**Background**

We supply metal construction kits to a large toy brand, which reviews its range and its suppliers every year. The brand wants a new robot kit for children of eight and up: an unpowered archer that a child bolts together from perforated metal pieces and poses by hand. The character has pointed ears, green eyes, dark and green armour, a horn over one shoulder and a bow. Afterwards the pieces should be useful for other builds.

**Goals**

- It stands unaided in an archer's stance, with either leg set up to 40° out to the side, and rolls forward when pushed.
- Every joint holds its pose against the robot's own weight with at least a twofold reserve.
- A child can ease, turn and retighten every joint on the finished robot without taking anything apart. A No. 2 cross screwdriver may be assumed in the home; any other tool comes in the box.
- After a fall from a table nothing is broken, and whatever is bent can be straightened by hand.
- At least half of the perforated metal pieces are plain enough to go into the brand's other kits.

**Constraints**

- Volume: 30,000 kits a year.
- It joins the brand's existing system: holes of 4.2 mm on a 10 mm grid, with M4 screws and nuts.
- Height in the display stance: at most 210 mm.
- Mass of robot and tools, without packaging: at most 300 g.
- Use: indoors, handled with damp hands.
- Toy safety to EN 71-1 (edges, points, strength) and EN 71-3 (migration from surfaces).

The designer's answer:

## What the stance and the weight ask

I take 2.6 N as the upper estimate of the robot's weight. Three cases load the legs and arms:

- **Hip:** all the weight on one leg, its 50 mm thigh at 40°. The lever is 50 × sin 40° = 32 mm, so 2.6 × 32 = 84 N mm.
- **Ankle:** leaning until the weight is over one axle, 20 mm away. 2.6 × 20 = 52 N mm.
- **Shoulder:** an arm of about 18 g held straight out, at most 60 mm away, gives about 11 N mm.

The stance needs legs that spread sideways, so hips and knees turn about fore-and-aft screws. Sideways screws would let the robot step but not straddle. The thigh strips therefore lie in a front and a rear plane, and each hip and knee gets two screws in line. Fore-and-aft lean is left to the ankle, which also turns about the shin.

## Choices weighed

| Question | Taken | Alternative | Why it loses |
|---|---|---|---|
| Leg axes | fore and aft | sideways | no 40° spread |
| Joint lock | plain nut, clamped | nylon-insert nut, 5 mm high | needs M4x8 screws; two facing ones in a shoulder, heads seated 16 mm apart, meet tip to tip |
| Sheet | 0.75 mm mild steel | 0.5 mm | takes a set at 46 N mm, under 1 N at 50 mm, so play alone bends bow and horn |
| | | 1.0 mm | a third more mass in every sheet piece |
| Torso | two flat plates on U-brackets | folded box | hides its nuts from a spanner and serves no other kit |
| Curved limbs | the kit's strips, curved | blanks of their own | more dies for the same holes |

For the sheet, the weakest section of a 9.5 mm strip is at a hole: (9.5 − 4.2) × 0.75² / 6 = 0.50 mm³. At 210 MPa it takes a set at 105 N mm, or about 2 N at 50 mm. A fall can bend a long piece, and a hand can bend it back.

## Joints that are only clamps

Each pivot except the wheels' is an M4 screw in punched holes. Friction between the faces holds it. Clamp force is torque / (0.2 × 4 mm): 310 N at 0.25 N m for leg screws, 125 N at 0.1 N m elsewhere. I count only the strips' own face, at friction 0.15 and a mean radius of 2.55 mm.

| Joint | Screws | Needed, N mm | Held, N mm |
|---|---|---|---|
| Hip, knee | 2 | 84 | 240 |
| Ankle rock | 2 | 52 | 240 |
| Shoulder swing | 1 | 12, with guard | 48 |
| Arm lift | 2 | 11 | 96 |
| Head tilt | 1 | 5 | 48 |

Friction under head or nut adds to this. Neck and ankle turn about upright screws, which weight does not turn.

## Reaching every nut

A common 7 mm spanner is about 16 mm wide, and its 8 mm half-width strikes the next nut on a 10 mm grid. The kit therefore carries two of its own, 10 mm wide and 1.2 mm thick.

Where a head must lie inside a bracket at the feet and knee fins, a driver cannot reach it. Those eight screws have hexagon heads. Two face each other 13 − 2 × 2.8 = 7.4 mm apart. At the knee this gap also traps the front nut, 7 mm across flats, so only the screw needs turning.

## Torso, head and arms

The torso plates are three holes by four. Three brackets, 20 mm over their legs, tie front to back. A narrow bracket turns base to base on each, giving neck and shoulders a swivel. Thirteen narrow brackets serve from neck to feet.

Two U-shaped brows, lapped, make a hollow head. The neck screw is driven down through it, once the facing screws at jaw and nape are shortened.

The forearms are four- and five-hole strips, curved. On the left they close on the bow. On the right a spacer parts them, so that the elbow screw stays free for the driver.

Height follows from the grid: 85 mm to the hips, 76 mm up to the ear screws and 28 mm of ear, about 189 mm. One more pitch each in thigh, shin and torso would pass 210 mm.

## Legs and wheels

The shin is a deep U across both thigh strips. Both its legs lie in front of their mates, so it is laid on without spreading. The thigh plate's screw is 30 mm long and runs on to the rear strip, tying the two strips against a pinch.

Four 14 mm wheels sit between foot strips 14.5 mm apart. Their hubs are 14 mm long, leaving 0.5 mm of end play. An axle nut that clamped would stop the wheel, so two thin nuts lock against each other instead.

## Materials and processes

At 59 sheet pieces a kit, the year takes 1.77 million. That carries dies and moulds.

| Pieces | Material | Process | What it asks of the shape |
|---|---|---|---|
| Flat strips and plates, ears, bow | steel DC01, nickel plated | pierced and blanked | one gauge, rounded corners |
| U-brackets, shin, brow, jaw | steel DC01, nickel plated | progressive die | inside bend radius 0.75 mm |
| Horn, forearms | steel DC01, nickel plated | strip blanks, curved on a multi-slide | holes stay on the grid |
| Guard | steel DC01, nickel plated | blanked, wings curved | flat at its screw |
| Chest and thigh plates | steel DC01, painted | blanked; thigh plate's tip curved | rounded corners |
| Eyes, spacers, wheels | ABS | injection moulded | 1° draft |
| Spanners | spring steel, blackened | blanked | one flat outline |

Pieces are tumbled before coating. The bow is too limp for that and is polished. Plating covers the cut edges against damp hands.

Bought parts are 64 cross-recess screws (5, 8, 22 and 30 mm), 8 hexagon screws M4x6 and 80 full and thin nuts. Thread runs to within 1.4 mm of the head, since two sheets are only 1.5 mm thick. There are no motors, cables or hoses.

## Building it and setting it again

1. Front torso with pelvis plate, thigh strips, armour and swivels; then the back.
2. Knee caps, then feet and shins as units.
3. Head, built aside with the eyes first.
4. Shoulders and arms; the guards last, since they cover the arm's nuts.

To reset a joint, the child eases its screw, turns the limb and tightens again. Some screws show only with a guard raised or a shoulder swung round. The ankle turn screw is driven from under the foot.

## Check against the brief

| Target | Verdict |
|---|---|
| Leg 40° out | met: hips reach 86° and 78°, and the knees bring the shins upright |
| Stands unaided | met on a level floor: both 18 g arms 60 mm forward shift the centre 36 × 60 / 265 = 8 mm, with 20 mm to the axle; sideways an arm held out shifts it 4 mm, and with level hips each foot stands at least 10 mm out |
| Rolls | met with feet parallel, as the floor turns each wheel at 7 mm radius against axle friction at 2 mm; to be tested in the display stance, where the feet point 6° apart and the wheels scrub: if they stick, the pose needs parallel feet |
| Twofold reserve | 2.8 at the hip by working, with the leg 40° out; friction to be tested |
| Retightening in place | not yet met at neck, shoulder swings and horn: the driver passes between screw tips 16 − 2 × 5 = 6 mm apart, and a No. 2 blade is 6 mm thick, so those facing screws must become M4x4. Met elsewhere; the right elbow's nut has under 60° of spanner swing, so it is held while the driver turns |
| Fall from a table | to be tested; bow and horn may kink, and need thicker sheet if a hand can't straighten them |
| Half the pieces plain | met: 39 of 59 |
| 30,000 a year | suits the dies and moulds chosen |
| 10 mm grid, M4 | partly met: M4 throughout, 4.2 mm holes in all sheet pieces and 4.3 mm bores in the mouldings, and the knee fins, the strip at the nape, the armour and the jaw keep the 10 mm pitch; missed by the eye holes, which the model has 12.5 mm apart. At 10 mm the eyes would stand only 0.2 mm apart, and at 20 mm the holes would run into the brow's bends, so the buyer must say whether they may stay off |
| 210 mm | met: about 189 mm; a 7 mm pitch at the nape would save 6 mm but leave the grid |
| 300 g | estimated 240 to 275 g with the spanners; to be weighed |
| Damp hands | to be tested |
| EN 71-1, EN 71-3 | to be tested, nickel and paint included |

Known weak spots:

- A limb forced to and fro works its plain screw loose. This stays open: the pivot screws need a locking patch, or the buyer must say whether retightening will do.
- The plastic spacer in the right elbow may relax and need retightening; if a test shows the twofold reserve lost, it must be steel.
- Horn, guard, bow and left arm get in each other's way, and must be moved in turn.
- A thigh closes under a pinch of about 50 N, an estimate still to be tested.

design.py (build123d, millimetres) builds the pieces and their assembly, and ends with product, the parts list, where each made piece names the folder of its shop programs. Its other words: bodies: what moves as one, the first standing still; joints: a tree, each at 0 in the pose drawn; rolls: how it runs on the floor; order: each copy with the way it comes from, and how far; show: about six seconds of the product at work; along: threaded on before the wire is fixed; beside: lies by the product; yearly: how many are made in a year; spec: the ratings, loads, sizes and flows of such a product; drives: what moves each axis.

FILE: design.py
"""Archer robot from a metal construction kit: perforated strips on M4 screws, posed by hand.

Left and right are as seen from the front; the bow is in the left hand.
"""
from math import asin, atan2, cos, degrees, radians, sin, sqrt, tan

from build123d import *


# The kit's grid
PITCH = 10
HOLE = 4.2
T = 0.75  # every sheet piece, gauge
# Mild steel, as such kits have it: at a hole a strip takes a set from 105 N mm (2 N at 50 mm), and is bent back by hand.
STRIP_W = 9.5
BEND_R = T
CORNER_R = 3

# Plain M4 screws with a small pan head and a No. 2 cross recess; ISO 4032 M4 nuts.
THREAD, THREAD_PITCH, TIP = 4, 0.7, 0.4
HEAD_D, HEAD_H, HEAD_RIM = 6, 2, 1
RECESS_D, RECESS_W, RECESS_DEPTH = 3.8, 0.8, 1.7
SCREW_LENGTHS = (5, 8, 22, 30)
HEX_LENGTH, HEX_H = 6, 2.8  # ISO 4017 M4 where a head lies inside a bracket, out of a driver's way
# All screws are ordered with full thread to within two pitches of the head, so that a nut clamps two sheets.
NUT_AF, NUT_H = 7, 3.2
THIN_NUT_H = 2  # ISO 4035 M4, inside the brackets
# Every pivot is a clamp that slips steel on steel: it is eased, turned and drawn tight again, on the finished robot too.

# The kit's spanners, slim enough for nuts on the grid and inside a narrow bracket.
# Hexagon screws and locked axle nuts take two at once; cross recesses take any stock No. 2 driver
SPANNER_T, SPANNER_W, SPANNER_GAP = 1.2, 10, 7.1
SPANNER_REACH, SPANNER_BACK, SPANNER_NECK = 2.5, 4, 8  # along it, from the nut's axis
SPANNER_HANDLE, SPANNER_L, SPANNER_R = 6, 55, 0.6

# U-brackets: width over the legs, and from the base's outer face to the leg holes
WIDE_W, WIDE_REACH = 20, 10
NARROW_W, NARROW_REACH = 14.5, 6

# Spacers
SPACER_D, SPACER_BORE = 8, 4.3
SHORT_SPACER, LONG_SPACER = 3, 5
DRAFT = 1

# Torso
TORSO_COLUMNS, TORSO_ROWS = 3, 4
SHOULDER_Z = TORSO_ROWS * PITCH  # above the hips
CHEST_HALF, CHEST_R = 12.5, 6.5  # from its middle to an upper corner's centre

# Head
BROW_W, BROW_H, BROW_REACH = 24, 13, 9.5  # round-ended legs and room for the spanner at the eye nuts
EYE_X, EYE_D, EYE_H, EYE_EDGE = 6.25, 9.8, 2.5, 1.3
EAR_EDGE, EAR_R = 4.5, 1.5
EAR_CUT = 12  # the corner that is cut off its 3 by 2 grid
JAW_FLAT, JAW_BEND = 5.5, 42

# Shoulders
GUARD_W, GUARD_FLAT, GUARD_R, GUARD_LIP, GUARD_CORNER_R = 31, 11, 14, 1, 2
GUARD_TOP, GUARD_STRAIGHT, GUARD_TIP = 6, 14, 50  # from its screw
GUARD_HOLES = [(0, 0), (10, 10), (10, -10), (20, 0), (30, 0), (40, 0), (GUARD_TIP, 0)]  # on the grid of its blank
GUARD_SLOT_Y, GUARD_SLOT = 10, 6.5
HORN_HOLES = 5
HORN_BENDS = [(4.1, 29, 15), (25, 36, 15)]  # each bend: where it starts, angle, inside radius

# Arms: the forearms are the kit's four-hole and five-hole strips, curved
FOREARM_HOLES = 4
FOREARM_BEND = (7, 55, 20)
WRIST_BEND = (3.6, 33, 3)  # from the wrist screw
REAR_BEND_R, INNER_BEND_R = 5, 12
ELBOW_SLOT = 2  # the right inner forearm takes the shorter way, so its first hole is this much longer
BOW_R, BOW_HOLES, BOW_GRIP = 146, 11, 2  # holes below the hand

# Legs
THIGH_HOLES, FOOT_HOLES, ARM_HOLES = 6, 5, 4
THIGH = (THIGH_HOLES - 1) * PITCH
AXLE_Y = (FOOT_HOLES - 1) * PITCH / 2
SHIN_W, SHIN = WIDE_W - T, 25  # it spans both thigh strips without packing
THIGH_SLOT = 3  # the third hole is this much longer, for setting the thigh plate
PLATE_W, PLATE_TOP, PLATE_TOP_R = 24, 19, 6  # thigh plate, from its screw
PLATE_TIP, PLATE_TIP_R = 11.5, 6.8
PLATE_BEND = (3.6, 22, 12)
WHEEL_D, WHEEL_W, HUB_D = 14, 8.5, 7.2
RIM_BORE, WEB, WEB_R = 9.6, 2, 0.5
END_PLAY = 0.5
HUB_L = NARROW_W - END_PLAY

# The pose, in degrees. Pairs are left, right; limbs count outward.
LEFT, RIGHT = FRONT, REAR = -1, 1
NECK_TURN, HEAD_TILT, JAW_TILT = -5, 1, -6
EAR_LEAN = {LEFT: 4, RIGHT: -5}
SWING = {LEFT: 5, RIGHT: 8}
SHRUG = {LEFT: 1, RIGHT: 3}
GUARD_LIFT = {LEFT: 29, RIGHT: 26}
LIFT = {LEFT: 25.5, RIGHT: 21}
LEFT_ELBOW, BOW_TURN = 20, -118
RIGHT_TILT, RIGHT_ELBOW = -3, -83
HIP = {LEFT: 16, RIGHT: 25}
KNEE = {LEFT: -16, RIGHT: -10}
CAP_TURN = -9  # on the thigh strip, as far as its legs let it
FIN_LEAN = {(LEFT, LEFT): 26, (LEFT, RIGHT): 0, (RIGHT, LEFT): 0, (RIGHT, RIGHT): 0}  # leg, flank
PLATE_TURN = {LEFT: -7, RIGHT: -8}
PLATE_DROP = 22.5  # mm below the hip
TOE = {LEFT: 8, RIGHT: -2}
SPANNER_AT = {LEFT: (-43, 36), RIGHT: (25, 36)}  # on the floor, one behind each foot
SPANNER_TURN = {LEFT: -72, RIGHT: -78}


# ---------------------------------------------------------------- bent sheet

def k_factor(radius):
    return 0.38 if radius <= T else 0.43 if radius <= 3 * T else 0.5


def allowance(angle, radius):
    """The length of flat strip that goes into a bend."""
    return radians(angle) * (radius + k_factor(radius) * T)


def along(s, bends):
    """The place on a bent strip's underside, s along its blank. Negative s: the mirrored half."""
    if s < 0:
        return Rot(0, 0, 180) * along(-s, bends) * Rot(0, 0, 180)
    place, done = Location(), 0
    for start, angle, radius in bends:
        if s > start:
            used = min(s - start, allowance(angle, radius))
            turn = angle * used / allowance(angle, radius)
            place *= Pos(start - done, 0, radius + T) * Rot(0, -turn, 0) * Pos(0, 0, -radius - T)
            done = start + used
    return place * Pos(s - done, 0, 0)


def side_view(first, last, bends):
    """The section of a bent sheet between two places along its blank."""
    zones = [(start, start + allowance(angle, radius)) for start, angle, radius in bends]
    zones += [(-b, -a) for a, b in zones if first < 0]
    marks = sorted({first, last, *(s for zone in zones for s in zone)})

    def point(s, height):
        p = (along(s, bends) * Pos(0, 0, height)).position
        return p.X, p.Z

    with BuildSketch() as section:
        with BuildLine():
            for height in (0, T):
                for a, b in zip(marks, marks[1:]):
                    if (a, b) in zones:
                        ThreePointArc(point(a, height), point((a + b) / 2, height), point(b, height))
                    else:
                        Line(point(a, height), point(b, height))
            for s in (first, last):
                Line(point(s, 0), point(s, T))
        make_face()
    return section.sketch


def bent_strip(holes, bends, width=STRIP_W):
    """A strip along x with round ends about its first and last hole, bent toward +z."""
    section = Plane.XZ * side_view(holes[0], holes[-1], bends)
    with BuildPart() as strip:
        extrude(section, amount=width / 2, both=True)
        for s, way in ((holes[0], -1), (holes[-1], 1)):
            with BuildSketch(Plane(along(s, bends))):
                Circle(width / 2)
                with Locations((way * width / 2, 0)):
                    Rectangle(width, width, mode=Mode.INTERSECT)
            extrude(amount=T)
        with Locations(*[along(s, bends) for s in holes]):
            Cylinder(HOLE / 2, 4 * T, mode=Mode.SUBTRACT)
    return strip.part


def slotted(strip, x, length):
    """A strip with one of its holes drawn out to a slot."""
    with BuildPart() as part:
        add(strip)
        with BuildSketch():
            with Locations((x, 0)):
                SlotCenterToCenter(length, HOLE)
        extrude(amount=T, mode=Mode.SUBTRACT)
    return part.part


def row(count, pitch=PITCH, first=0):
    return [first + k * pitch for k in range(count)]


def u_form(width, reach, base_holes=(0,), leg_holes=1):
    """Holes and bend of a U-bracket: its base lies on z = 0, its legs stand at both ends of x."""
    bend = (width / 2 - BEND_R - T, 90, BEND_R)
    last = bend[0] + allowance(90, BEND_R) + reach - BEND_R - T
    leg = row(leg_holes, -PITCH, last)
    return sorted([*base_holes, *leg, *(-s for s in leg)]), [bend]


def last_hole(form):
    holes, bends = form
    return along(holes[-1], bends)


def mate_form(start_gap, end_gap, radius, wrist_hole):
    """A five-hole strip that starts start_gap above a forearm, and at wrist_hole lies end_gap above its last hole.

    Gives its holes and bend, and how far its first hole then lies behind the elbow screw.
    """
    start, angle, outer = FOREARM_BEND
    a, half = radians(angle), tan(radians(angle / 2))
    shift = (start_gap * cos(a) - end_gap) / sin(a)
    own_start = start + (outer - radius) * half + shift
    tail = (FOREARM_HOLES - 1) * PITCH - start - allowance(angle, outer)
    own_tail = tail + (outer - radius) * half - shift * cos(a) - start_gap * sin(a)
    behind = wrist_hole * PITCH - own_start - allowance(angle, radius) - own_tail
    return (row(FOOT_HOLES), [(own_start + behind, angle, radius)]), behind


WIDE_FORM = u_form(WIDE_W, WIDE_REACH)
NARROW_FORM = u_form(NARROW_W, NARROW_REACH)
SHIN_FORM = u_form(SHIN_W, SHIN, leg_holes=3)
BROW_FORM = u_form(BROW_W, BROW_REACH, (-EYE_X, 0, EYE_X))
JAW_FORM = row(3, first=-PITCH), [(JAW_FLAT, JAW_BEND, BEND_R)]
HORN_FORM = row(HORN_HOLES), HORN_BENDS
FOREARM_FORM = row(FOREARM_HOLES), [FOREARM_BEND]
LEFT_GAP = NARROW_W + T  # between the left forearm's strips at the elbow
LEFT_REAR_FORM, LEFT_BEHIND = mate_form(-LEFT_GAP, -2 * T, REAR_BEND_R, 4)
RIGHT_INNER_FORM, RIGHT_BEHIND = mate_form(T + SHORT_SPACER, T, INNER_BEND_R, 3)
RIGHT_INNER_FORM[1].append((RIGHT_INNER_FORM[0][-2] + WRIST_BEND[0], *WRIST_BEND[1:]))


def make_wide_bracket():
    return bent_strip(*WIDE_FORM)


def make_narrow_bracket():
    return bent_strip(*NARROW_FORM)


def make_shin():
    return bent_strip(*SHIN_FORM)


def make_brow():
    return bent_strip(*BROW_FORM, BROW_H)


def make_jaw():
    return bent_strip(*JAW_FORM)


def make_horn():
    return bent_strip(*HORN_FORM)


def make_forearm():
    return bent_strip(*FOREARM_FORM)


def make_left_rear_forearm():
    return bent_strip(*LEFT_REAR_FORM)


def make_right_inner_forearm():
    return slotted(bent_strip(*RIGHT_INNER_FORM), ELBOW_SLOT / 2, ELBOW_SLOT)


# ---------------------------------------------------------------- flat pieces

def flat_strip(holes):
    with BuildPart() as strip:
        with BuildSketch():
            with Locations(((holes[0] + holes[-1]) / 2, 0)):
                SlotCenterToCenter(holes[-1] - holes[0], STRIP_W)
        extrude(amount=T)
        with Locations(*[(x, 0) for x in holes]):
            Hole(HOLE / 2)
    return strip.part


LINK_HOLES = row(2)
FIN_HOLES = row(3, first=-PITCH)


def make_link():
    return flat_strip(LINK_HOLES)


def make_fin():
    return flat_strip(FIN_HOLES)


def make_arm_strip():
    return flat_strip(row(ARM_HOLES))


def make_foot_strip():
    return flat_strip(row(FOOT_HOLES))


THIGH_SLOT_X = 2 * PITCH + THIGH_SLOT / 2


def make_thigh_strip():
    return slotted(flat_strip(row(THIGH_HOLES)), THIGH_SLOT_X, THIGH_SLOT)


def rounded_outline(corners):
    """A face from its corners: x, y and radius."""
    with BuildSketch() as outline:
        Polygon(*[(x, y) for x, y, _ in corners], align=None)
        for x, y, radius in corners:
            fillet(outline.vertices().sort_by_distance((x, y, 0))[0], radius)
    return outline.sketch


def flat_plate(corners, holes):
    outline = rounded_outline(corners)
    with BuildPart() as plate:
        extrude(outline, amount=T, dir=(0, 0, 1))
        with Locations(*holes):
            Hole(HOLE / 2)
    return plate.part


def grid_form(columns, rows, margin):
    """Corners and holes of a plate with its first hole at the origin."""
    x, y = (columns - 1) * PITCH + margin, (rows - 1) * PITCH + margin
    corners = [(-margin, -margin), (x, -margin), (x, y), (-margin, y)]
    return [(*c, CORNER_R) for c in corners], [(i, j) for i in row(columns) for j in row(rows)]


EDGE = PITCH / 2
TORSO_FORM = grid_form(TORSO_COLUMNS, TORSO_ROWS, EDGE)
SHOULDER_FORM = grid_form(2, 2, STRIP_W / 2)
SIDE_X, POINT_Y = PITCH + EDGE, -PITCH - EDGE * sqrt(2)
PELVIS_FORM = ([(0, POINT_Y, EDGE), (SIDE_X, POINT_Y + SIDE_X, EDGE), (SIDE_X, SIDE_X, CORNER_R),
                (-SIDE_X, SIDE_X, CORNER_R), (-SIDE_X, POINT_Y + SIDE_X, EDGE)],
               [(0, -PITCH), *((x, y) for x in row(3, first=-PITCH) for y in row(2))])
EAR_X, EAR_Y = 2 * PITCH + EAR_EDGE, PITCH + EAR_EDGE
EAR_FORM = ([(-EAR_EDGE, -EAR_EDGE, EAR_R), (EAR_X, -EAR_EDGE, EAR_R), (EAR_X, EAR_Y, EAR_R),
             (EAR_CUT - EAR_EDGE, EAR_Y, EAR_R), (-EAR_EDGE, EAR_Y - EAR_CUT, EAR_R)],
            [*((x, 0) for x in row(3)), *((x, PITCH) for x in row(2, first=PITCH))])
CHEST_DEPTH, CHEST_X = 2 * CHEST_HALF * cos(radians(30)), CHEST_HALF + CHEST_R / tan(radians(30))
CHEST_FORM = ([(0, -CHEST_DEPTH - 2 * CHEST_R, CHEST_R), (CHEST_X, CHEST_R, CHEST_R), (-CHEST_X, CHEST_R, CHEST_R)],
              [*((x, 0) for x in row(3, first=-PITCH)), *((0, -y) for y in row(2, first=PITCH))])


def make_torso_plate():
    return flat_plate(*TORSO_FORM)


def make_shoulder_plate():
    return flat_plate(*SHOULDER_FORM)


def make_pelvis_plate():
    return flat_plate(*PELVIS_FORM)


def make_ear():
    return flat_plate(*EAR_FORM)


def make_chest_plate():
    return flat_plate(*CHEST_FORM)


def spanner_corners():
    """The jaws open toward +x about the origin, and their throat follows the nut's hexagon."""
    jaw, flat, handle = SPANNER_W / 2, SPANNER_GAP / 2, SPANNER_HANDLE / 2
    half = [(-flat * tan(radians(30)), flat, SPANNER_R), (SPANNER_REACH, flat, SPANNER_R), (SPANNER_REACH, jaw, SPANNER_R),
            (-SPANNER_BACK, jaw, CORNER_R), (-SPANNER_NECK, handle, CORNER_R), (-SPANNER_L, handle, handle - 0.05)]
    return [(-flat / cos(radians(30)), 0, SPANNER_R), *half, *((x, -y, r) for x, y, r in half[::-1])]


def make_spanner():
    outline = rounded_outline(spanner_corners())
    with BuildPart() as spanner:
        extrude(outline, amount=SPANNER_T, dir=(0, 0, 1))
    return spanner.part


def on_bow(s):
    """The point s along the bow from its middle hole."""
    return BOW_R * sin(s / BOW_R), BOW_R * (cos(s / BOW_R) - 1)


BOW_STATIONS = row(BOW_HOLES, first=-(BOW_HOLES - 1) * PITCH / 2)


def make_bow():
    with BuildPart() as bow:
        with BuildSketch():
            with BuildLine(mode=Mode.PRIVATE) as middle:
                ThreePointArc(on_bow(BOW_STATIONS[0]), on_bow(0), on_bow(BOW_STATIONS[-1]))
            SlotArc(middle.edge(), STRIP_W)
        extrude(amount=T, dir=(0, 0, 1))
        with Locations(*[on_bow(s) for s in BOW_STATIONS]):
            Hole(HOLE / 2)
    return bow.part


# ---------------------------------------------------------------- curved plates

def plate_corners():
    """The thigh plate's blank: x runs down the leg, and each side touches two round corners."""
    top_x, top_y = PLATE_TOP_R - PLATE_TOP, PLATE_W / 2 - PLATE_TOP_R
    run = Vector(PLATE_TIP - top_x, top_y)
    slope = atan2(run.Y, run.X) - asin((PLATE_TIP_R - PLATE_TOP_R) / run.length)
    end = PLATE_TIP + PLATE_TIP_R
    top, tip = (PLATE_TIP_R / cos(slope) + (PLATE_TIP - x) * tan(slope) for x in (-PLATE_TOP, end))
    tip_r = PLATE_TIP_R - 0.05
    return [(-PLATE_TOP, -top, PLATE_TOP_R), (end, -tip, tip_r), (end, tip, tip_r), (-PLATE_TOP, top, PLATE_TOP_R)]


def make_thigh_plate():
    start, angle, radius = PLATE_BEND
    stop = start + allowance(angle, radius)
    corners = plate_corners()
    blank = rounded_outline(corners)
    (x0, y0, _), (x1, y1, _) = corners[3], corners[2]
    edge = [((along(s, [PLATE_BEND]) * Pos(0, 0, T / 2)).position.X, y0 + (y1 - y0) * (s - x0) / (x1 - x0)) for s in (start, stop)]
    with BuildPart() as plate:
        with BuildSketch(Plane.XZ.offset(-PLATE_W / 2)):  # the curve
            with BuildLine():
                centre = (start, radius + T)
                arcs = [CenterArc(centre, r, -90, angle) for r in (radius, radius + T)]
                Line(arcs[0] @ 0, arcs[1] @ 0)
                Line(arcs[0] @ 1, arcs[1] @ 1)
            make_face()
        extrude(amount=PLATE_W)
        (xa, ya), (xb, yb) = edge
        with BuildSketch():
            Polygon((xa, -ya), (2 * xb - xa, ya - 2 * yb), (2 * xb - xa, 2 * yb - ya), (xa, ya), align=None)
        extrude(amount=radius, both=True, mode=Mode.INTERSECT)
        with BuildSketch():  # the flat upper part
            add(blank)
            with Locations((start, 0)):
                Rectangle(THIGH, THIGH, align=(Align.MIN, Align.CENTER), mode=Mode.SUBTRACT)
            with Locations((-PITCH, 0), (0, 0)):
                Circle(HOLE / 2, mode=Mode.SUBTRACT)
        extrude(amount=T, dir=(0, 0, 1))
        tip = Plane(along(stop, [PLATE_BEND]) * Pos(-stop, 0, 0))
        with BuildSketch(tip):
            add(blank)
            with Locations((stop, 0)):
                Rectangle(THIGH, THIGH, align=(Align.MAX, Align.CENTER), mode=Mode.SUBTRACT)
        extrude(amount=T, dir=tip.z_dir)
        with Locations(along(PITCH, [PLATE_BEND])):  # it just touches the curve
            Cylinder(HOLE / 2, 4 * T, mode=Mode.SUBTRACT)
    return plate.part


GUARD_WING = (GUARD_W - GUARD_FLAT) / 2
GUARD_BEND = (GUARD_FLAT / 2, degrees((GUARD_WING - GUARD_LIP) / (GUARD_R + T / 2)), GUARD_R)


def on_guard(x, y):
    """The place on the guard's outer face for a point of its blank."""
    return Pos(x, 0, 0) * Rot(0, 0, 90) * along(y, [GUARD_BEND]) * Rot(0, 0, -90)


def make_guard():
    """A trough along x, hollow toward +z, whose wings run out toward its round tip."""
    section = Plane.YZ.offset(-GUARD_TOP) * side_view(-GUARD_W / 2, GUARD_W / 2, [GUARD_BEND])
    # On the curved wing the blank's straight taper is a helix: a wedge that twists about the wing's axis cuts it.
    run = GUARD_TIP - GUARD_STRAIGHT + PITCH
    twist = degrees(GUARD_WING / (GUARD_R + T / 2)) * run / (run - PITCH)
    cutters = []
    for side in (LEFT, RIGHT):
        centre = Vector(GUARD_TIP - run, side * GUARD_FLAT / 2, GUARD_R + T)
        rays = [Vector(0, side * sin(radians(a)), -cos(radians(a))) for a in (twist + 0.5, twist + 80)]
        wedge = Face(Wire.make_polygon([centre + rays[0], *(centre + r * 3 * GUARD_R for r in rays), centre + rays[1]]))
        cutters.append(Solid.extrude_linear_with_rotation(wedge, centre, (run, 0, 0), -side * twist))
    with BuildPart() as guard:
        extrude(section, amount=GUARD_TOP + GUARD_TIP, dir=(1, 0, 0))
        add(cutters, mode=Mode.SUBTRACT)
        with BuildSketch():
            with Locations((GUARD_TIP, 0)):
                Circle(GUARD_FLAT / 2)
                Rectangle(GUARD_FLAT, GUARD_FLAT, align=(Align.MIN, Align.CENTER), mode=Mode.INTERSECT)
        extrude(amount=T)
        for side in (LEFT, RIGHT):
            with BuildSketch(Plane(on_guard(GUARD_CORNER_R - GUARD_TOP, side * (GUARD_W / 2 - GUARD_CORNER_R)))):
                with Locations((-GUARD_CORNER_R, side * GUARD_CORNER_R)):
                    Rectangle(2 * GUARD_CORNER_R, 2 * GUARD_CORNER_R)
                Circle(GUARD_CORNER_R + 0.05, mode=Mode.SUBTRACT)
            extrude(amount=2 * T, both=True, mode=Mode.SUBTRACT)
            with BuildSketch(Plane(on_guard(0, side * GUARD_SLOT_Y))):
                SlotOverall(GUARD_SLOT, HOLE)
            extrude(amount=2 * T, both=True, mode=Mode.SUBTRACT)
        with Locations(*[on_guard(x, y) for x, y in GUARD_HOLES]):
            Cylinder(HOLE / 2, 4 * T, mode=Mode.SUBTRACT)
    return guard.part


# ---------------------------------------------------------------- mouldings

def lean(height):
    return height * tan(radians(DRAFT))


def spacer(height):
    bore, outer = SPACER_BORE / 2, SPACER_D / 2
    with BuildPart() as ring:
        with BuildSketch(Plane.XZ):
            Polygon((bore + lean(height), 0), (outer, 0), (outer - lean(height), height), (bore, height), align=None)
        revolve(axis=Axis.Z)
        chamfer(ring.faces().sort_by(Axis.Z)[-1].outer_wire().edges(), 0.3)
    return ring.part


def make_short_spacer():
    return spacer(SHORT_SPACER)


def make_long_spacer():
    return spacer(LONG_SPACER)


def make_eye():
    bore, outer = SPACER_BORE / 2, EYE_D / 2
    with BuildPart() as eye:
        with BuildSketch(Plane.XZ):
            Polygon((bore + lean(EYE_H), 0), (outer, 0), (outer - lean(EYE_H), EYE_H), (bore, EYE_H), align=None)
        revolve(axis=Axis.Z)
        fillet(eye.faces().sort_by(Axis.Z)[-1].outer_wire().edges(), EYE_EDGE)
    return eye.part


def make_wheel():
    """A crowned tyre on a web and hub, about z, alike on both sides."""
    bore, hub, rim, tread = SPACER_BORE / 2, HUB_D / 2, RIM_BORE / 2, WHEEL_D / 2
    side, end, web = WHEEL_W / 2, HUB_L / 2, WEB / 2
    shoulder = (sqrt(tread ** 2 - side ** 2), side)
    with BuildPart() as wheel:
        with BuildSketch(Plane.XZ) as section:
            with BuildLine():
                Polyline((tread, 0), (bore, 0), (bore + lean(end), end), (hub - lean(end - web), end), (hub, web),
                         (rim - lean(side - web), web), (rim, side), shoulder)
                RadiusArc(shoulder, (tread, 0), tread)
            make_face()
            fillet(section.vertices().group_by(Axis.Y)[1], WEB_R)
        revolve(axis=Axis.Z)
        mirror(about=Plane.XY)
    return wheel.part


# ---------------------------------------------------------------- bought

def make_screw(length):
    with BuildPart() as screw:
        with BuildSketch(Plane.XZ):
            with BuildLine():
                Polyline((0, HEAD_H), (0, -length), (THREAD / 2 - TIP, -length), (THREAD / 2, TIP - length), (THREAD / 2, 0),
                         (HEAD_D / 2, 0), (HEAD_D / 2, HEAD_RIM))
                TangentArc((0, HEAD_H), (HEAD_D / 2, HEAD_RIM), tangent=(1, 0))
            make_face()
        revolve(axis=Axis.Z)
        for plane in (Plane.XZ, Plane.YZ):
            with BuildSketch(plane):
                floor = HEAD_H - RECESS_DEPTH
                Polygon((-RECESS_W, floor), (RECESS_W, floor), (RECESS_D / 2, HEAD_H), (-RECESS_D / 2, HEAD_H), align=None)
            extrude(amount=RECESS_W / 2, both=True, mode=Mode.SUBTRACT)
    return screw.part


def make_nut(height):
    flat, corner = NUT_AF / 2, NUT_AF / 2 / cos(radians(30))
    face_r, bevel = flat - 0.05, 0.4
    with BuildPart() as nut:
        with BuildSketch():
            RegularPolygon(corner, 6)
        extrude(amount=height)
        with BuildSketch(Plane.XZ):
            Polygon((THREAD / 2, 0), (face_r, 0), (corner + 0.1, bevel), (corner + 0.1, height - bevel),
                    (face_r, height), (THREAD / 2, height), align=None)
        revolve(axis=Axis.Z, mode=Mode.INTERSECT)
    return nut.part


def make_hex_screw():
    head = make_nut(HEX_H)
    with BuildPart() as screw:
        add(head)
        with BuildSketch(Plane.XZ):
            Polygon((0, HEX_H), (0, -HEX_LENGTH), (THREAD / 2 - TIP, -HEX_LENGTH), (THREAD / 2, TIP - HEX_LENGTH),
                    (THREAD / 2, HEX_H), align=None)
        revolve(axis=Axis.Z)
    return screw.part


# ---------------------------------------------------------------- where each copy goes

places, bodies, joints, order = {}, {"torso": []}, [], []
X, Y, Z = Vector(1, 0, 0), Vector(0, 1, 0), Vector(0, 0, 1)
DOWN = Rot(0, 0, -90)  # hangs a strip from its first hole
FLIP = Rot(180, 0, 0)
WORD = {LEFT: "left", RIGHT: "right"}
CLEAR = 60  # a move that takes a piece well away
NUT_HEIGHT = {"Nut": NUT_H, "Thin nut": THIN_NUT_H}


def way(frame, direction):
    return (frame * Pos(direction)).position - frame.position


def listed(vector):
    return [round(v, 4) for v in vector]


def face(side, distance):
    """On the front or rear of a limb, z outward and y up."""
    return Pos(0, side * distance, 0) * Rot(90, 90 + 90 * side, 0)


def flank(side, distance):
    """On the left or right of a limb, z outward and x up."""
    return Pos(side * distance, 0, 0) * Rot(0, -90, 0) * Rot(90 + 90 * side, 0, 0)


def straddle(reach):
    """A U-bracket with its base up and its leg holes on the y axis."""
    return Pos(0, 0, reach) * FLIP * Rot(0, 0, 90)


def outward(side, angle):
    """Swings a hanging limb away from the body."""
    return Rot(0, -side * angle, 0)


def put(steps, piece, place, body, *moves):
    """Places a copy and notes its step; moves lead from its place outward."""
    places.setdefault(piece, []).append(place)
    name = f"{piece}-{len(places[piece])}"
    bodies.setdefault(body, []).append(name)
    steps.append(step(name, *moves))
    return name


def step(name, *moves):
    if len(moves) > 1:
        return {"put": [name], "path": [listed(m) for m in moves]}
    return {"put": [name], **({"from": listed(moves[0].normalized()), "travel": round(moves[0].length)} if moves else {})}


def group(steps, name, own_steps, *moves):
    steps += [{"group": name, "steps": own_steps}, step("@" + name, *moves)]


def screw(steps, seat, stack, body):
    """The shortest screw that passes the stack, with its head on seat."""
    length = min(n for n in SCREW_LENGTHS if n >= stack + TIP / 2)
    put(steps, f"Screw M4x{length}", seat * Rot(0, 0, 45), body, way(seat, Z) * CLEAR)


def nut(steps, seat, grip, body, *moves, kind="Thin nut", clock=0):
    """A nut behind the grip of a screw whose head lies on seat."""
    place = seat * Pos(0, 0, -grip - NUT_HEIGHT[kind]) * Rot(0, 0, clock)
    return put(steps, kind, place, body, *(moves or [-way(seat, Z) * CLEAR]))


def bolt(steps, seat, grip, body, nut_from=(), kind="Thin nut", clock=0):
    """Screw and nut. In a tight place the nut comes first, from the open side, in the spanner's jaws."""
    screw_step, nut_step = [], []
    screw(screw_step, seat, grip + NUT_HEIGHT[kind], body)
    nut(nut_step, seat, grip, body, *nut_from, kind=kind, clock=clock)
    steps += nut_step + screw_step if nut_from else screw_step + nut_step


def hex_bolt(steps, bracket, side, body, head_from, clock=0):
    """A hexagon screw from inside a narrow bracket, through its leg and one strip, with the nut outside."""
    seat = bracket * flank(side, NARROW_W / 2 - T) * FLIP
    put(steps, "Hex screw M4x6", seat * Rot(0, 0, clock), body, way(seat, Z) * (HEX_LENGTH + 0.2), head_from * CLEAR)
    nut(steps, seat, 2 * T, body, kind="Nut")


# Degrees from the pose. There are no stops: each range ends before two pieces meet.
# Neck, swings, ankle turns and wheels go all round.
RANGES = {
    "left hip": [-28, 70], "right hip": [-23, 53], "left knee": [-115, 68], "right knee": [-121, 152],
    "left ankle rock": [-33, 32], "right ankle rock": [-34, 35], "head tilt": [-40, 46],
    "left shrug": [-29, 13], "horn tilt": [-4, 63], "horn": [-133, 142], "left guard": [-16, 69], "left lift": [-43, 73],
    "left elbow": [-81, 98], "bow": [-24, 107],
    "right shrug": [-42, 13], "right guard": [-15, 64], "right lift": [-39, 74], "right tilt": [-194, 12],
    "right elbow": [-218, 52], "wrist": [-17, 17],
}
# Horn, guard, arm and bow are in each other's way, as are the right hand and thigh: these move first.
ASIDE, HAND_ASIDE, ARM_DOWN = {"horn tilt": 20, "bow": 60}, {"right swing": 20}, {"left lift": -20, "left guard": -10}
AFTER = {
    "horn tilt": ARM_DOWN, "horn": ARM_DOWN, "left guard": {**ASIDE, "left lift": -20},
    "left lift": {**ASIDE, "left guard": 65}, "left elbow": {**ASIDE, "left guard": 65},
    "right hip": HAND_ASIDE, "right shrug": HAND_ASIDE,
    "right guard": {**HAND_ASIDE, "right lift": -20}, "right lift": {**HAND_ASIDE, "right guard": 63},
}


def hinge(name, on, frame, axis, holds_by=None):
    """A screw in punched holes. holds_by: the two pieces that it clamps together."""
    joint = {"name": name, "type": "hinge", "on": on, "moves": name, "at": listed(frame.position), "axis": listed(way(frame, axis)),
             "range": RANGES.get(name), "after": AFTER.get(name), "holds_by": holds_by,
             "lifted": any(word in name for word in ("hip", "knee", "ankle"))}
    joints.append({key: value for key, value in joint.items() if value})


def leg_frames(hips, side):
    """Thigh, shin, ankle and foot; the foot rocks until its sides lie level."""
    thigh = hips * Pos(side * PITCH, 0, 0) * outward(side, HIP[side])
    shin = thigh * Pos(0, 0, -THIGH) * outward(side, KNEE[side])
    ankle = shin * Pos(0, (SHIN_W - WIDE_W) / 2 - T, -SHIN) * Rot(0, 0, side * TOE[side])
    rock = degrees(atan2(-way(ankle, Y).Z, way(ankle, Z).Z))
    return thigh, shin, ankle, ankle * Pos(0, 0, -NARROW_REACH) * Rot(rock, 0, 0)


def standing():
    """The hips, leaning so far that all four wheels are on the floor."""
    hips = Location()
    for _ in range(4):
        left, right = (leg_frames(hips, side)[3].position for side in (LEFT, RIGHT))
        hips = Rot(0, degrees(atan2(right.Z - left.Z, right.X - left.X)), 0) * hips
    return Pos(0, 0, WHEEL_D / 2 - left.Z) * hips


HIPS = standing()
LEGS = {side: leg_frames(HIPS, side) for side in (LEFT, RIGHT)}
COLLAR = HIPS * Pos(0, 0, SHOULDER_Z)
NECK = COLLAR * Pos(0, 0, WIDE_REACH) * Rot(0, 0, NECK_TURN)
YOKES = {side: COLLAR * Pos(side * (PITCH + WIDE_REACH + NARROW_REACH), 0, 0) * Rot(SWING[side], 0, 0) for side in (LEFT, RIGHT)}
BLOCKS = {side: YOKES[side] * outward(side, -SHRUG[side]) for side in (LEFT, RIGHT)}
UP = way(HIPS, Z)
GUARD_PIVOTS = {side: BLOCKS[side] * Pos(side * PITCH, 0, PITCH) * outward(side, GUARD_LIFT[side]) for side in (LEFT, RIGHT)}
UPPER_ARMS = {side: BLOCKS[side] * Pos(side * PITCH, 0, 0) * outward(side, LIFT[side]) for side in (LEFT, RIGHT)}
# An arm's front strip lies outside its shoulder plate and the rear one inside, so that it is laid on and not wedged in.
LIFT_SEAT = {FRONT: NARROW_W / 2 + 2 * T, REAR: NARROW_W / 2 + T}


def plate_seat(side):
    """Where the thigh plate's screw bears."""
    on_thigh = LEGS[side][0] * Pos(0, 0, -PLATE_DROP) * outward(side, PLATE_TURN[side])
    return on_thigh * face(FRONT, WIDE_W / 2 + LONG_SPACER)


TIE = LONG_SPACER + WIDE_W - T  # from there to the back of the rear thigh strip


def torso_half(steps, side):
    """Torso plate, pelvis plate and the two thigh strips, of the front or of the back."""
    skin = HIPS * face(side, WIDE_W / 2)
    inward = -side * Y * CLEAR
    put(steps, "Torso plate", skin * Pos(-PITCH, PITCH, 0), "torso")
    pelvis = put(steps, "Pelvis plate", skin * Pos(0, 0, -T), "torso", inward)
    for x in (-PITCH, PITCH):
        bolt(steps, skin * Pos(x, PITCH, T), 2 * T, "torso")
    for leg in (LEFT, RIGHT):
        hip, name = LEGS[leg][0] * face(side, WIDE_W / 2), f"{WORD[leg]} hip"
        strip = put(steps, "Thigh strip", hip * Pos(0, 0, -2 * T) * DOWN, name, inward)
        bolt(steps, hip, 2 * T, "torso")
        if side == FRONT:
            hinge(name, "torso", LEGS[leg][0], -leg * Y, [pelvis, strip])


def armour(steps):
    """The coloured plates, each on a spacer."""
    seat = HIPS * face(FRONT, WIDE_W / 2 + T) * Pos(0, SHOULDER_Z - PITCH, 0)
    put(steps, "Short spacer", seat, "torso", -Y * CLEAR)
    put(steps, "Chest plate", seat * Pos(0, 0, SHORT_SPACER), "torso", -Y * CLEAR)
    bolt(steps, seat * Pos(0, 0, SHORT_SPACER + T), SHORT_SPACER + 2 * T, "torso")
    for side in (LEFT, RIGHT):
        body, seat = f"{WORD[side]} hip", plate_seat(side)
        put(steps, "Long spacer", seat * Pos(0, 0, -T - LONG_SPACER), body, -Y * CLEAR)
        put(steps, "Thigh plate", seat * DOWN * FLIP, body, -Y * CLEAR)
        # The screw runs on to the rear strip, which two nuts hold: the thigh then bears a pinch of about 50 N
        screw(steps, seat, TIE + THIN_NUT_H, body)
        nut(steps, seat, LONG_SPACER + 2 * T, body)
        nut(steps, seat, TIE - T - THIN_NUT_H, body)


def swivel(steps, name, fixed, turning):
    """A narrow bracket that turns base to base on a wide one, which is bolted to the torso's front plate."""
    own = []
    wide = put(own, "Wide bracket", fixed * straddle(WIDE_REACH), "torso")
    narrow = put(own, "Narrow bracket", turning * FLIP * straddle(0), name, way(fixed, Z) * CLEAR)
    bolt(own, turning * Pos(0, 0, T), 2 * T, "torso")
    group(steps, name + " swivel", own, Y * CLEAR)
    open_side, clock = (X, 90) if name == "neck" else (UP, 0)
    bolt(steps, fixed * face(FRONT, WIDE_W / 2 + T), 2 * T, "torso", [open_side * CLEAR], clock=clock)
    return [wide, narrow]


def torso(steps):
    torso_half(steps, FRONT)
    armour(steps)
    hinge("neck", "torso", NECK, Z, swivel(steps, "neck", COLLAR, NECK))
    for side in (LEFT, RIGHT):
        name, out = f"{WORD[side]} swing", Rot(0, 90 * side, 0)
        fixed, turning = COLLAR * Pos(side * PITCH, 0, 0) * out, YOKES[side] * out * Pos(0, 0, -NARROW_REACH)
        hinge(name, "torso", YOKES[side], -X, swivel(steps, name, fixed, turning))
    back = []
    torso_half(back, REAR)  # the same plates as in front
    group(steps, "back", back, Y * CLEAR)
    for x in (0, -PITCH, PITCH):
        reach = UP if x else -UP
        bolt(steps, COLLAR * Pos(x, 0, 0) * face(REAR, WIDE_W / 2 + T), 2 * T, "torso", [reach * CLEAR], clock=90)
    for side in (LEFT, RIGHT):
        nut(steps, plate_seat(side), TIE, f"{WORD[side]} hip")


def knee_cap(steps, side):
    """A bracket with two fins. It straddles the front thigh strip, and so stays with the thigh."""
    body = f"{WORD[side]} hip"
    cap = LEGS[side][0] * Pos(0, -WIDE_W / 2, -THIGH) * outward(side, CAP_TURN)
    pin, own = cap * Pos(0, NARROW_REACH, 0), []
    bracket = put(own, "Narrow bracket", cap * Rot(-90, 0, 0), body)
    for end in (LEFT, RIGHT):
        put(own, "Fin", pin * Rot(FIN_LEAN[side, end], 0, 0) * flank(end, NARROW_W / 2), body, way(cap, X) * end * CLEAR)
        hex_bolt(own, pin, end, body, way(cap, Y))
    group(steps, f"{WORD[side]} knee cap", own, -way(LEGS[side][0], Z) * PITCH, -Y * CLEAR)
    return cap, bracket


def leg(steps, side):
    thigh, shin, ankle, foot = LEGS[side]
    hip, knee, turn, rock = (f"{WORD[side]} {word}" for word in ("hip", "knee", "ankle turn", "ankle rock"))
    cap, cap_bracket = knee_cap(steps, side)
    below = -way(ankle, Z)
    own = []
    bracket = put(own, "Narrow bracket", ankle * FLIP, turn)
    upright = put(own, "Shin", ankle * Rot(0, 0, 90 - side * TOE[side]), knee, -below * CLEAR)
    bolt(own, ankle * Pos(0, 0, -T) * FLIP, 2 * T, knee)  # its head is reached from under the foot
    for end in (LEFT, RIGHT):
        cheek = foot * Rot(90, 0, 0) * flank(end, NARROW_W / 2) * Pos(-AXLE_Y, 0, 0)
        strip = put(own, "Foot strip", cheek, rock, way(foot, X) * end * CLEAR)
        hex_bolt(own, foot, end, rock, below, clock=90)
    for end, word in ((FRONT, "front"), (REAR, "rear")):
        axle, wheel = foot * Pos(0, end * AXLE_Y, 0), f"{WORD[side]} {word} wheel"
        put(own, "Wheel", axle * flank(side, 0), wheel, below * CLEAR)
        seat, grip = axle * flank(side, NARROW_W / 2 + T), NARROW_W + 2 * T
        screw(own, seat, grip + 2 * THIN_NUT_H, rock)
        for k in range(2):  # two thin nuts, locked against each other, keep the end play
            nut(own, seat, grip + k * THIN_NUT_H, rock)
        hinge(wheel, rock, axle, X)
    # Both legs of the shin lie in front of their mates, so it is laid on, and pins the cap down.
    group(steps, f"{WORD[side]} lower leg", own, -Y * T, below * CLEAR)
    seat = cap * face(FRONT, T)
    screw(steps, seat, 3 * T + NUT_H, hip)
    # The fins' hexagon heads stand 7.4 apart: this nut (7 over flats, 8.1 over corners) slides between them and can't turn.
    nut(steps, seat, 3 * T, hip, Y * PITCH, -way(cap, X) * side * PITCH * 2, -way(cap, Z) * PITCH * 2, kind="Nut", clock=90)
    bolt(steps, shin * face(REAR, WIDE_W / 2 - T), 2 * T, knee, [way(shin, X) * side * CLEAR])
    hinge(knee, hip, shin, -side * Y, [cap_bracket, upright])
    hinge(turn, knee, ankle, side * Z, [upright, bracket])
    hinge(rock, turn, foot, X, [bracket, strip])


def shoulder(steps, side):
    """Two plates on three brackets: a top one, the one that carries the guard, and the swivel's."""
    block = BLOCKS[side]
    swing, shrug, guard = (f"{WORD[side]} {word}" for word in ("swing", "shrug", "guard"))
    out, below = way(block, X) * side * CLEAR, -way(block, Z) * CLEAR
    top, own = block * Pos(0, 0, PITCH), []
    saddle = put(own, "Narrow bracket", top * straddle(NARROW_REACH), "horn tilt" if side == LEFT else shrug)
    if side == LEFT:
        root = top * Pos(0, 0, NARROW_REACH)
        horn = put(own, "Horn", root * Rot(0, 0, 180), "horn", -below)
        bolt(own, root * Pos(0, 0, -T) * FLIP, 2 * T, "horn tilt", kind="Nut")
    for end in (REAR, FRONT):
        skin = block * Pos(side * PITCH / 2, 0, 0) * face(end, NARROW_W / 2)
        plate = put(own, "Shoulder plate", skin * Pos(-PITCH / 2, 0, 0), shrug, way(skin, Z) * CLEAR)
        bolt(own, top * face(end, NARROW_W / 2 + T), 2 * T, shrug, [below], clock=90)

    pivot = GUARD_PIVOTS[side]
    bracket = put(own, "Narrow bracket", pivot * Rot(0, 90 * side, 0) * straddle(NARROW_REACH), guard, out)
    for end in (FRONT, REAR):
        bolt(own, pivot * face(end, NARROW_W / 2 + T), 2 * T, shrug, [below], clock=90)
    group(steps, f"{WORD[side]} shoulder", own, out)
    for end in (FRONT, REAR):
        bolt(steps, block * face(end, NARROW_W / 2 + T), 2 * T, shrug, [-way(block, Z) * PITCH, out], clock=90)
    hinge(shrug, swing, block, -side * Y, [bodies[swing][0], plate])
    if side == LEFT:
        hinge("horn tilt", shrug, top, Y, [plate, saddle])
        hinge("horn", "horn tilt", root, Z, [saddle, horn])
    hinge(guard, shrug, pivot, -side * Y, [plate, bracket])
    return plate


def arm_guard(steps, side):
    """It goes on after the arm, whose nuts it covers."""
    pivot, body = GUARD_PIVOTS[side], f"{WORD[side]} guard"
    seat = pivot * flank(side, NARROW_REACH + T)
    put(steps, "Guard", seat * Rot(0, 180, 0), body, way(seat, Z) * PITCH, Y * CLEAR)
    up = way(pivot, Z)
    bolt(steps, seat, 2 * T, body, [-up * PITCH, -Z * CLEAR] if side == LEFT else [up * CLEAR])  # the horn covers the left one


def left_arm(steps, plate):
    """Two short links, and two curved strips that close on the bow."""
    upper = UPPER_ARMS[LEFT]
    fore = upper * Pos(0, 0, -PITCH) * outward(LEFT, LEFT_ELBOW)
    front = fore * face(FRONT, NARROW_W / 2 + 2 * T) * DOWN
    hand = front * last_hole(FOREARM_FORM)
    back = way(upper, Y)
    own, rear = [], []
    strip = put(own, "Forearm", front, "left elbow")
    link = put(own, "Link", upper * face(FRONT, NARROW_W / 2 + T) * DOWN, "left lift", way(upper, Z) * CLEAR)
    bolt(own, front * Pos(0, 0, T), 2 * T, "left elbow")
    grip_x, grip_y = on_bow(BOW_STATIONS[BOW_GRIP])
    bow = put(own, "Bow", hand * Rot(0, 0, BOW_TURN) * Pos(-grip_x, -grip_y, -T), "bow", -way(hand, Z) * CLEAR)
    put(rear, "Left rear forearm", front * Pos(-LEFT_BEHIND, 0, -LEFT_GAP), "left elbow")
    put(rear, "Link", upper * face(REAR, NARROW_W / 2 - T) * DOWN, "left lift", back * CLEAR)
    bolt(rear, fore * face(REAR, NARROW_W / 2), 2 * T, "left elbow", clock=90)
    group(own, "left rear arm", rear, back * CLEAR)
    bolt(own, hand * Pos(0, 0, T), 3 * T, "left elbow")
    group(steps, "left arm", own, -way(upper, Z) * CLEAR)
    for end in (FRONT, REAR):
        bolt(steps, upper * face(end, LIFT_SEAT[end]), 2 * T, "left shrug", [-back * end * NARROW_REACH, -UP * CLEAR])
    hinge("left lift", "left shrug", upper, Y, [plate, link])
    hinge("left elbow", "left lift", fore, Y, [link, strip])
    hinge("bow", "left elbow", hand, Z, [strip, bow])


def right_arm(steps, plate):
    """Two strips down to a bracket, and on that two curved strips with the hand."""
    upper = UPPER_ARMS[RIGHT]
    elbow = upper * Pos(0, -T, -(ARM_HOLES - 1) * PITCH) * Rot(0, RIGHT_TILT, 0)
    stud = elbow * flank(RIGHT, NARROW_REACH + SHORT_SPACER + 2 * T)
    seat = stud * Rot(0, 0, RIGHT_ELBOW)
    outer = seat * Rot(0, 180, 0)
    wrist = outer * last_hole(FOREARM_FORM)
    within = outer * Pos(-RIGHT_BEHIND, 0, T + SHORT_SPACER)
    hand = within * last_hole(RIGHT_INNER_FORM) * Pos(0, 0, -T)
    below, palm_out = -way(upper, Z) * CLEAR, -way(hand, Z) * CLEAR
    own, fore, inside = [], [], []
    bracket = put(own, "Narrow bracket", elbow * Rot(0, 90, 0) * straddle(NARROW_REACH), "right tilt")
    for end in (REAR, FRONT):
        strip = put(own, "Arm strip", upper * face(end, NARROW_W / 2 - end * T) * DOWN, "right lift", -below)
        bolt(own, elbow * face(end, NARROW_W / 2 + T), 2 * T, "right lift", [below], clock=90)
    put(fore, "Forearm", outer, "right elbow")
    screw(fore, seat, SHORT_SPACER + 3 * T + THIN_NUT_H, "right elbow")
    # A spacer parts the two strips and leaves the screw free for the driver: the nut in the bracket is only held
    put(fore, "Short spacer", outer * Pos(0, 0, T), "right elbow", -way(seat, Z) * CLEAR)
    inner = put(inside, "Right inner forearm", within, "right elbow")
    palm = put(inside, "Narrow bracket", hand * Rot(0, 0, 90), "wrist", palm_out)
    bolt(inside, hand * FLIP, 2 * T, "right elbow", clock=90)
    group(fore, "right hand", inside, -way(seat, Z) * CLEAR)
    bolt(fore, wrist * FLIP, 2 * T, "right elbow", clock=90)
    nut(own, stud, SHORT_SPACER + 3 * T, "right elbow", below)
    group(own, "right forearm", fore, way(seat, Z) * CLEAR)
    group(steps, "right arm", own, below)
    for end in (REAR, FRONT):
        bolt(steps, upper * face(end, LIFT_SEAT[end]), 2 * T, "right shrug", [-way(BLOCKS[RIGHT], Z) * CLEAR], clock=90)
    hinge("right lift", "right shrug", upper, -Y, [plate, strip])
    hinge("right tilt", "right lift", elbow, -Y, [strip, bracket])
    hinge("right elbow", "right tilt", seat, -Z, [bracket, inner])
    hinge("wrist", "right elbow", hand, Z, [inner, palm])


def head(steps):
    """The jaw on the neck bracket's front leg; brow and ears on a fin strip from its rear leg."""
    chin = NECK * Pos(0, 0, NARROW_REACH)
    nape = chin * Rot(0, HEAD_TILT, 0)
    skull = nape * Pos(0, NARROW_W / 2, 2 * PITCH)
    middle = skull * Pos(-T / 2, -BROW_REACH, 0)
    brow = middle * Pos(-T / 2, 0, 0) * face(FRONT, BROW_REACH)
    jaw = chin * Rot(0, JAW_TILT, 0) * face(FRONT, NARROW_W / 2 + T)
    up, back = way(skull, Z) * CLEAR, way(skull, Y) * CLEAR
    own, rear = [], []
    put(own, "Brow", brow * FLIP, "head tilt")
    for side in (LEFT, RIGHT):
        eye = brow * Pos(side * EYE_X, 0, 0)
        put(own, "Eye", eye, "head tilt", -back)
        bolt(own, eye * Pos(0, 0, EYE_H), EYE_H + T, "head tilt", clock=90)
    # A second brow, lapped into the first, is the back of the head. A driver reaches the neck screw down between them
    put(rear, "Brow", skull * face(FRONT, 0), "head tilt")
    link = put(rear, "Fin", nape * face(REAR, NARROW_W / 2) * Pos(0, PITCH, 0) * Rot(0, 0, 90), "head tilt", back)
    bolt(rear, skull * face(FRONT, T), 2 * T, "head tilt")
    group(own, "skull", rear, back)
    for side in (LEFT, RIGHT):
        temple = middle * Pos(side * (BROW_W + T) / 2, 0, 0)
        ear = temple * Rot(EAR_LEAN[side] - 45, 0, 0) * flank(RIGHT, (side - 1) * T / 2)
        put(own, "Ear", ear, "head tilt", way(temple, X) * side * CLEAR)
        bolt(own, temple * flank(side, T), 3 * T, "head tilt", [up])
    put(steps, "Jaw", jaw * FLIP, "neck", -back)
    bolt(steps, jaw, 2 * T, "neck", [up])
    group(steps, "head", own, up)
    bolt(steps, nape * face(REAR, NARROW_W / 2 + T), 2 * T, "neck", [way(nape, X) * PITCH, back])
    hinge("head tilt", "neck", nape, Y, [bodies["neck"][0], link])


torso(order)
for leg_side in (LEFT, RIGHT):
    leg(order, leg_side)
head(order)
left_arm(order, shoulder(order, LEFT))
right_arm(order, shoulder(order, RIGHT))
for arm_side in (LEFT, RIGHT):
    arm_guard(order, arm_side)
SPANNERS = [put(order, "Spanner", Pos(*SPANNER_AT[side]) * Rot(0, 0, SPANNER_TURN[side]), "torso", X * side * CLEAR)
            for side in (LEFT, RIGHT)]


def copies(piece, shape):
    return [place * shape for place in places[piece]]

if __name__ == "__main__":
    assembly = Compound(children=[
        *copies("Torso plate", make_torso_plate()),  # Torso plate
        *copies("Pelvis plate", make_pelvis_plate()),  # Pelvis plate
        *copies("Shoulder plate", make_shoulder_plate()),  # Shoulder plate
        *copies("Wide bracket", make_wide_bracket()),  # Wide bracket
        *copies("Narrow bracket", make_narrow_bracket()),  # Narrow bracket
        *copies("Link", make_link()),  # Link
        *copies("Fin", make_fin()),  # Fin
        *copies("Arm strip", make_arm_strip()),  # Arm strip
        *copies("Foot strip", make_foot_strip()),  # Foot strip
        *copies("Thigh strip", make_thigh_strip()),  # Thigh strip
        *copies("Shin", make_shin()),  # Shin
        *copies("Brow", make_brow()),  # Brow
        *copies("Jaw", make_jaw()),  # Jaw
        *copies("Ear", make_ear()),  # Ear
        *copies("Guard", make_guard()),  # Guard
        *copies("Horn", make_horn()),  # Horn
        *copies("Bow", make_bow()),  # Bow
        *copies("Forearm", make_forearm()),  # Forearm
        *copies("Left rear forearm", make_left_rear_forearm()),  # Left rear forearm
        *copies("Right inner forearm", make_right_inner_forearm()),  # Right inner forearm
        *copies("Chest plate", make_chest_plate()),  # Chest plate
        *copies("Thigh plate", make_thigh_plate()),  # Thigh plate
        *copies("Eye", make_eye()),  # Eye
        *copies("Short spacer", make_short_spacer()),  # Short spacer
        *copies("Long spacer", make_long_spacer()),  # Long spacer
        *copies("Wheel", make_wheel()),  # Wheel
        *copies("Spanner", make_spanner()),  # Spanner
        *copies("Screw M4x5", make_screw(5)),  # Screw M4x5
        *copies("Screw M4x8", make_screw(8)),  # Screw M4x8
        *copies("Screw M4x22", make_screw(22)),  # Screw M4x22
        *copies("Screw M4x30", make_screw(30)),  # Screw M4x30
        *copies("Hex screw M4x6", make_hex_screw()),  # Hex screw M4x6
        *copies("Nut", make_nut(NUT_H)),  # Nut
        *copies("Thin nut", make_nut(THIN_NUT_H)),  # Thin nut
    ])


def made(name, material="steel DC01", finish="nickel"):
    return {"folder": name.lower().replace(" ", "_"), "material": material, "finish": finish}


def bought_screw(length):
    thread = {"male": True, "d": THREAD, "pitch": THREAD_PITCH, "from": [0, 0, 0], "to": [0, 0, -length]}
    return {"bought": f"cross-recess small pan head screw M4x{length}, head {HEAD_D} x {HEAD_H}",
            "material": "cold-heading steel C10C", "finish": "zinc steel", "threads": [thread]}


BRIGHT = ["Torso plate", "Pelvis plate", "Shoulder plate", "Wide bracket", "Narrow bracket", "Link", "Fin", "Arm strip",
          "Foot strip", "Thigh strip", "Shin", "Brow", "Jaw", "Ear", "Guard", "Horn", "Bow", "Forearm", "Left rear forearm",
          "Right inner forearm"]

product = {
    "name": "Metal construction kit robot, archer",
    "yearly": 30000,
    "pieces": {
        **{name: made(name) for name in BRIGHT},
        "Chest plate": made("Chest plate", finish="#7fe01e paint"),
        "Thigh plate": made("Thigh plate", finish="#1d2238 paint"),
        "Eye": made("Eye", "ABS", "#5fe64a plastic"),
        "Short spacer": made("Short spacer", "ABS", "#1b1d26 plastic"),
        "Long spacer": made("Long spacer", "ABS", "#1b1d26 plastic"),
        "Wheel": made("Wheel", "ABS", "#1b1d26 plastic"),
        "Spanner": made("Spanner", "spring steel", "blackened steel"),
        **{f"Screw M4x{n}": bought_screw(n) for n in SCREW_LENGTHS},
        "Hex screw M4x6": {"bought": "ISO4017 M4x6"},
        "Nut": {"bought": "ISO4032 M4"},
        "Thin nut": {"bought": "ISO4035 M4"},
    },
    "bodies": bodies,
    "joints": joints,
    "drives": [],  # it has no motors, cables or boards: every axis is set by hand and held by its screw's friction
    "order": order,
    "beside": SPANNERS,
    "rolls": {"along": [0, -1, 0], "wheels": [[name, bodies[name][0]] for name in bodies if name.endswith("wheel")]},
    "show": [
        {"move": {"roll": 40, "neck": -35, "head tilt": -8, "horn tilt": 25, "left guard": 35, "bow": 15}, "seconds": 0.8},
        {"move": {"left swing": 45, "left shrug": 8, "left lift": 30, "left elbow": -10, "bow": 45, "horn": -20,
                  "right guard": 50, "right swing": 55, "right elbow": -15}, "seconds": 1.3},
        {"move": {"right swing": 10, "right shrug": 8, "right lift": 35, "right tilt": -15, "right elbow": 35,
                  "wrist": 12}, "seconds": 1},
        {"move": {"right elbow": -45, "wrist": -12, "neck": 25, "head tilt": 0, "horn": 0}, "seconds": 0.5},
        {"move": {"right hip": 25, "right knee": -30, "right ankle turn": 30, "right ankle rock": 12}, "seconds": 0.6},
        {"move": {"right hip": 0, "right knee": 0, "right ankle turn": 0, "right ankle rock": 0}, "seconds": 0.5},
        {"move": {"left hip": 30, "left knee": -30, "left ankle turn": 30, "left ankle rock": 12}, "seconds": 0.6},
        {"move": {joint["name"]: 0 for joint in joints if "wheel" not in joint["name"]}, "seconds": 1},
    ],
    "spec": {"grams": 240},
}
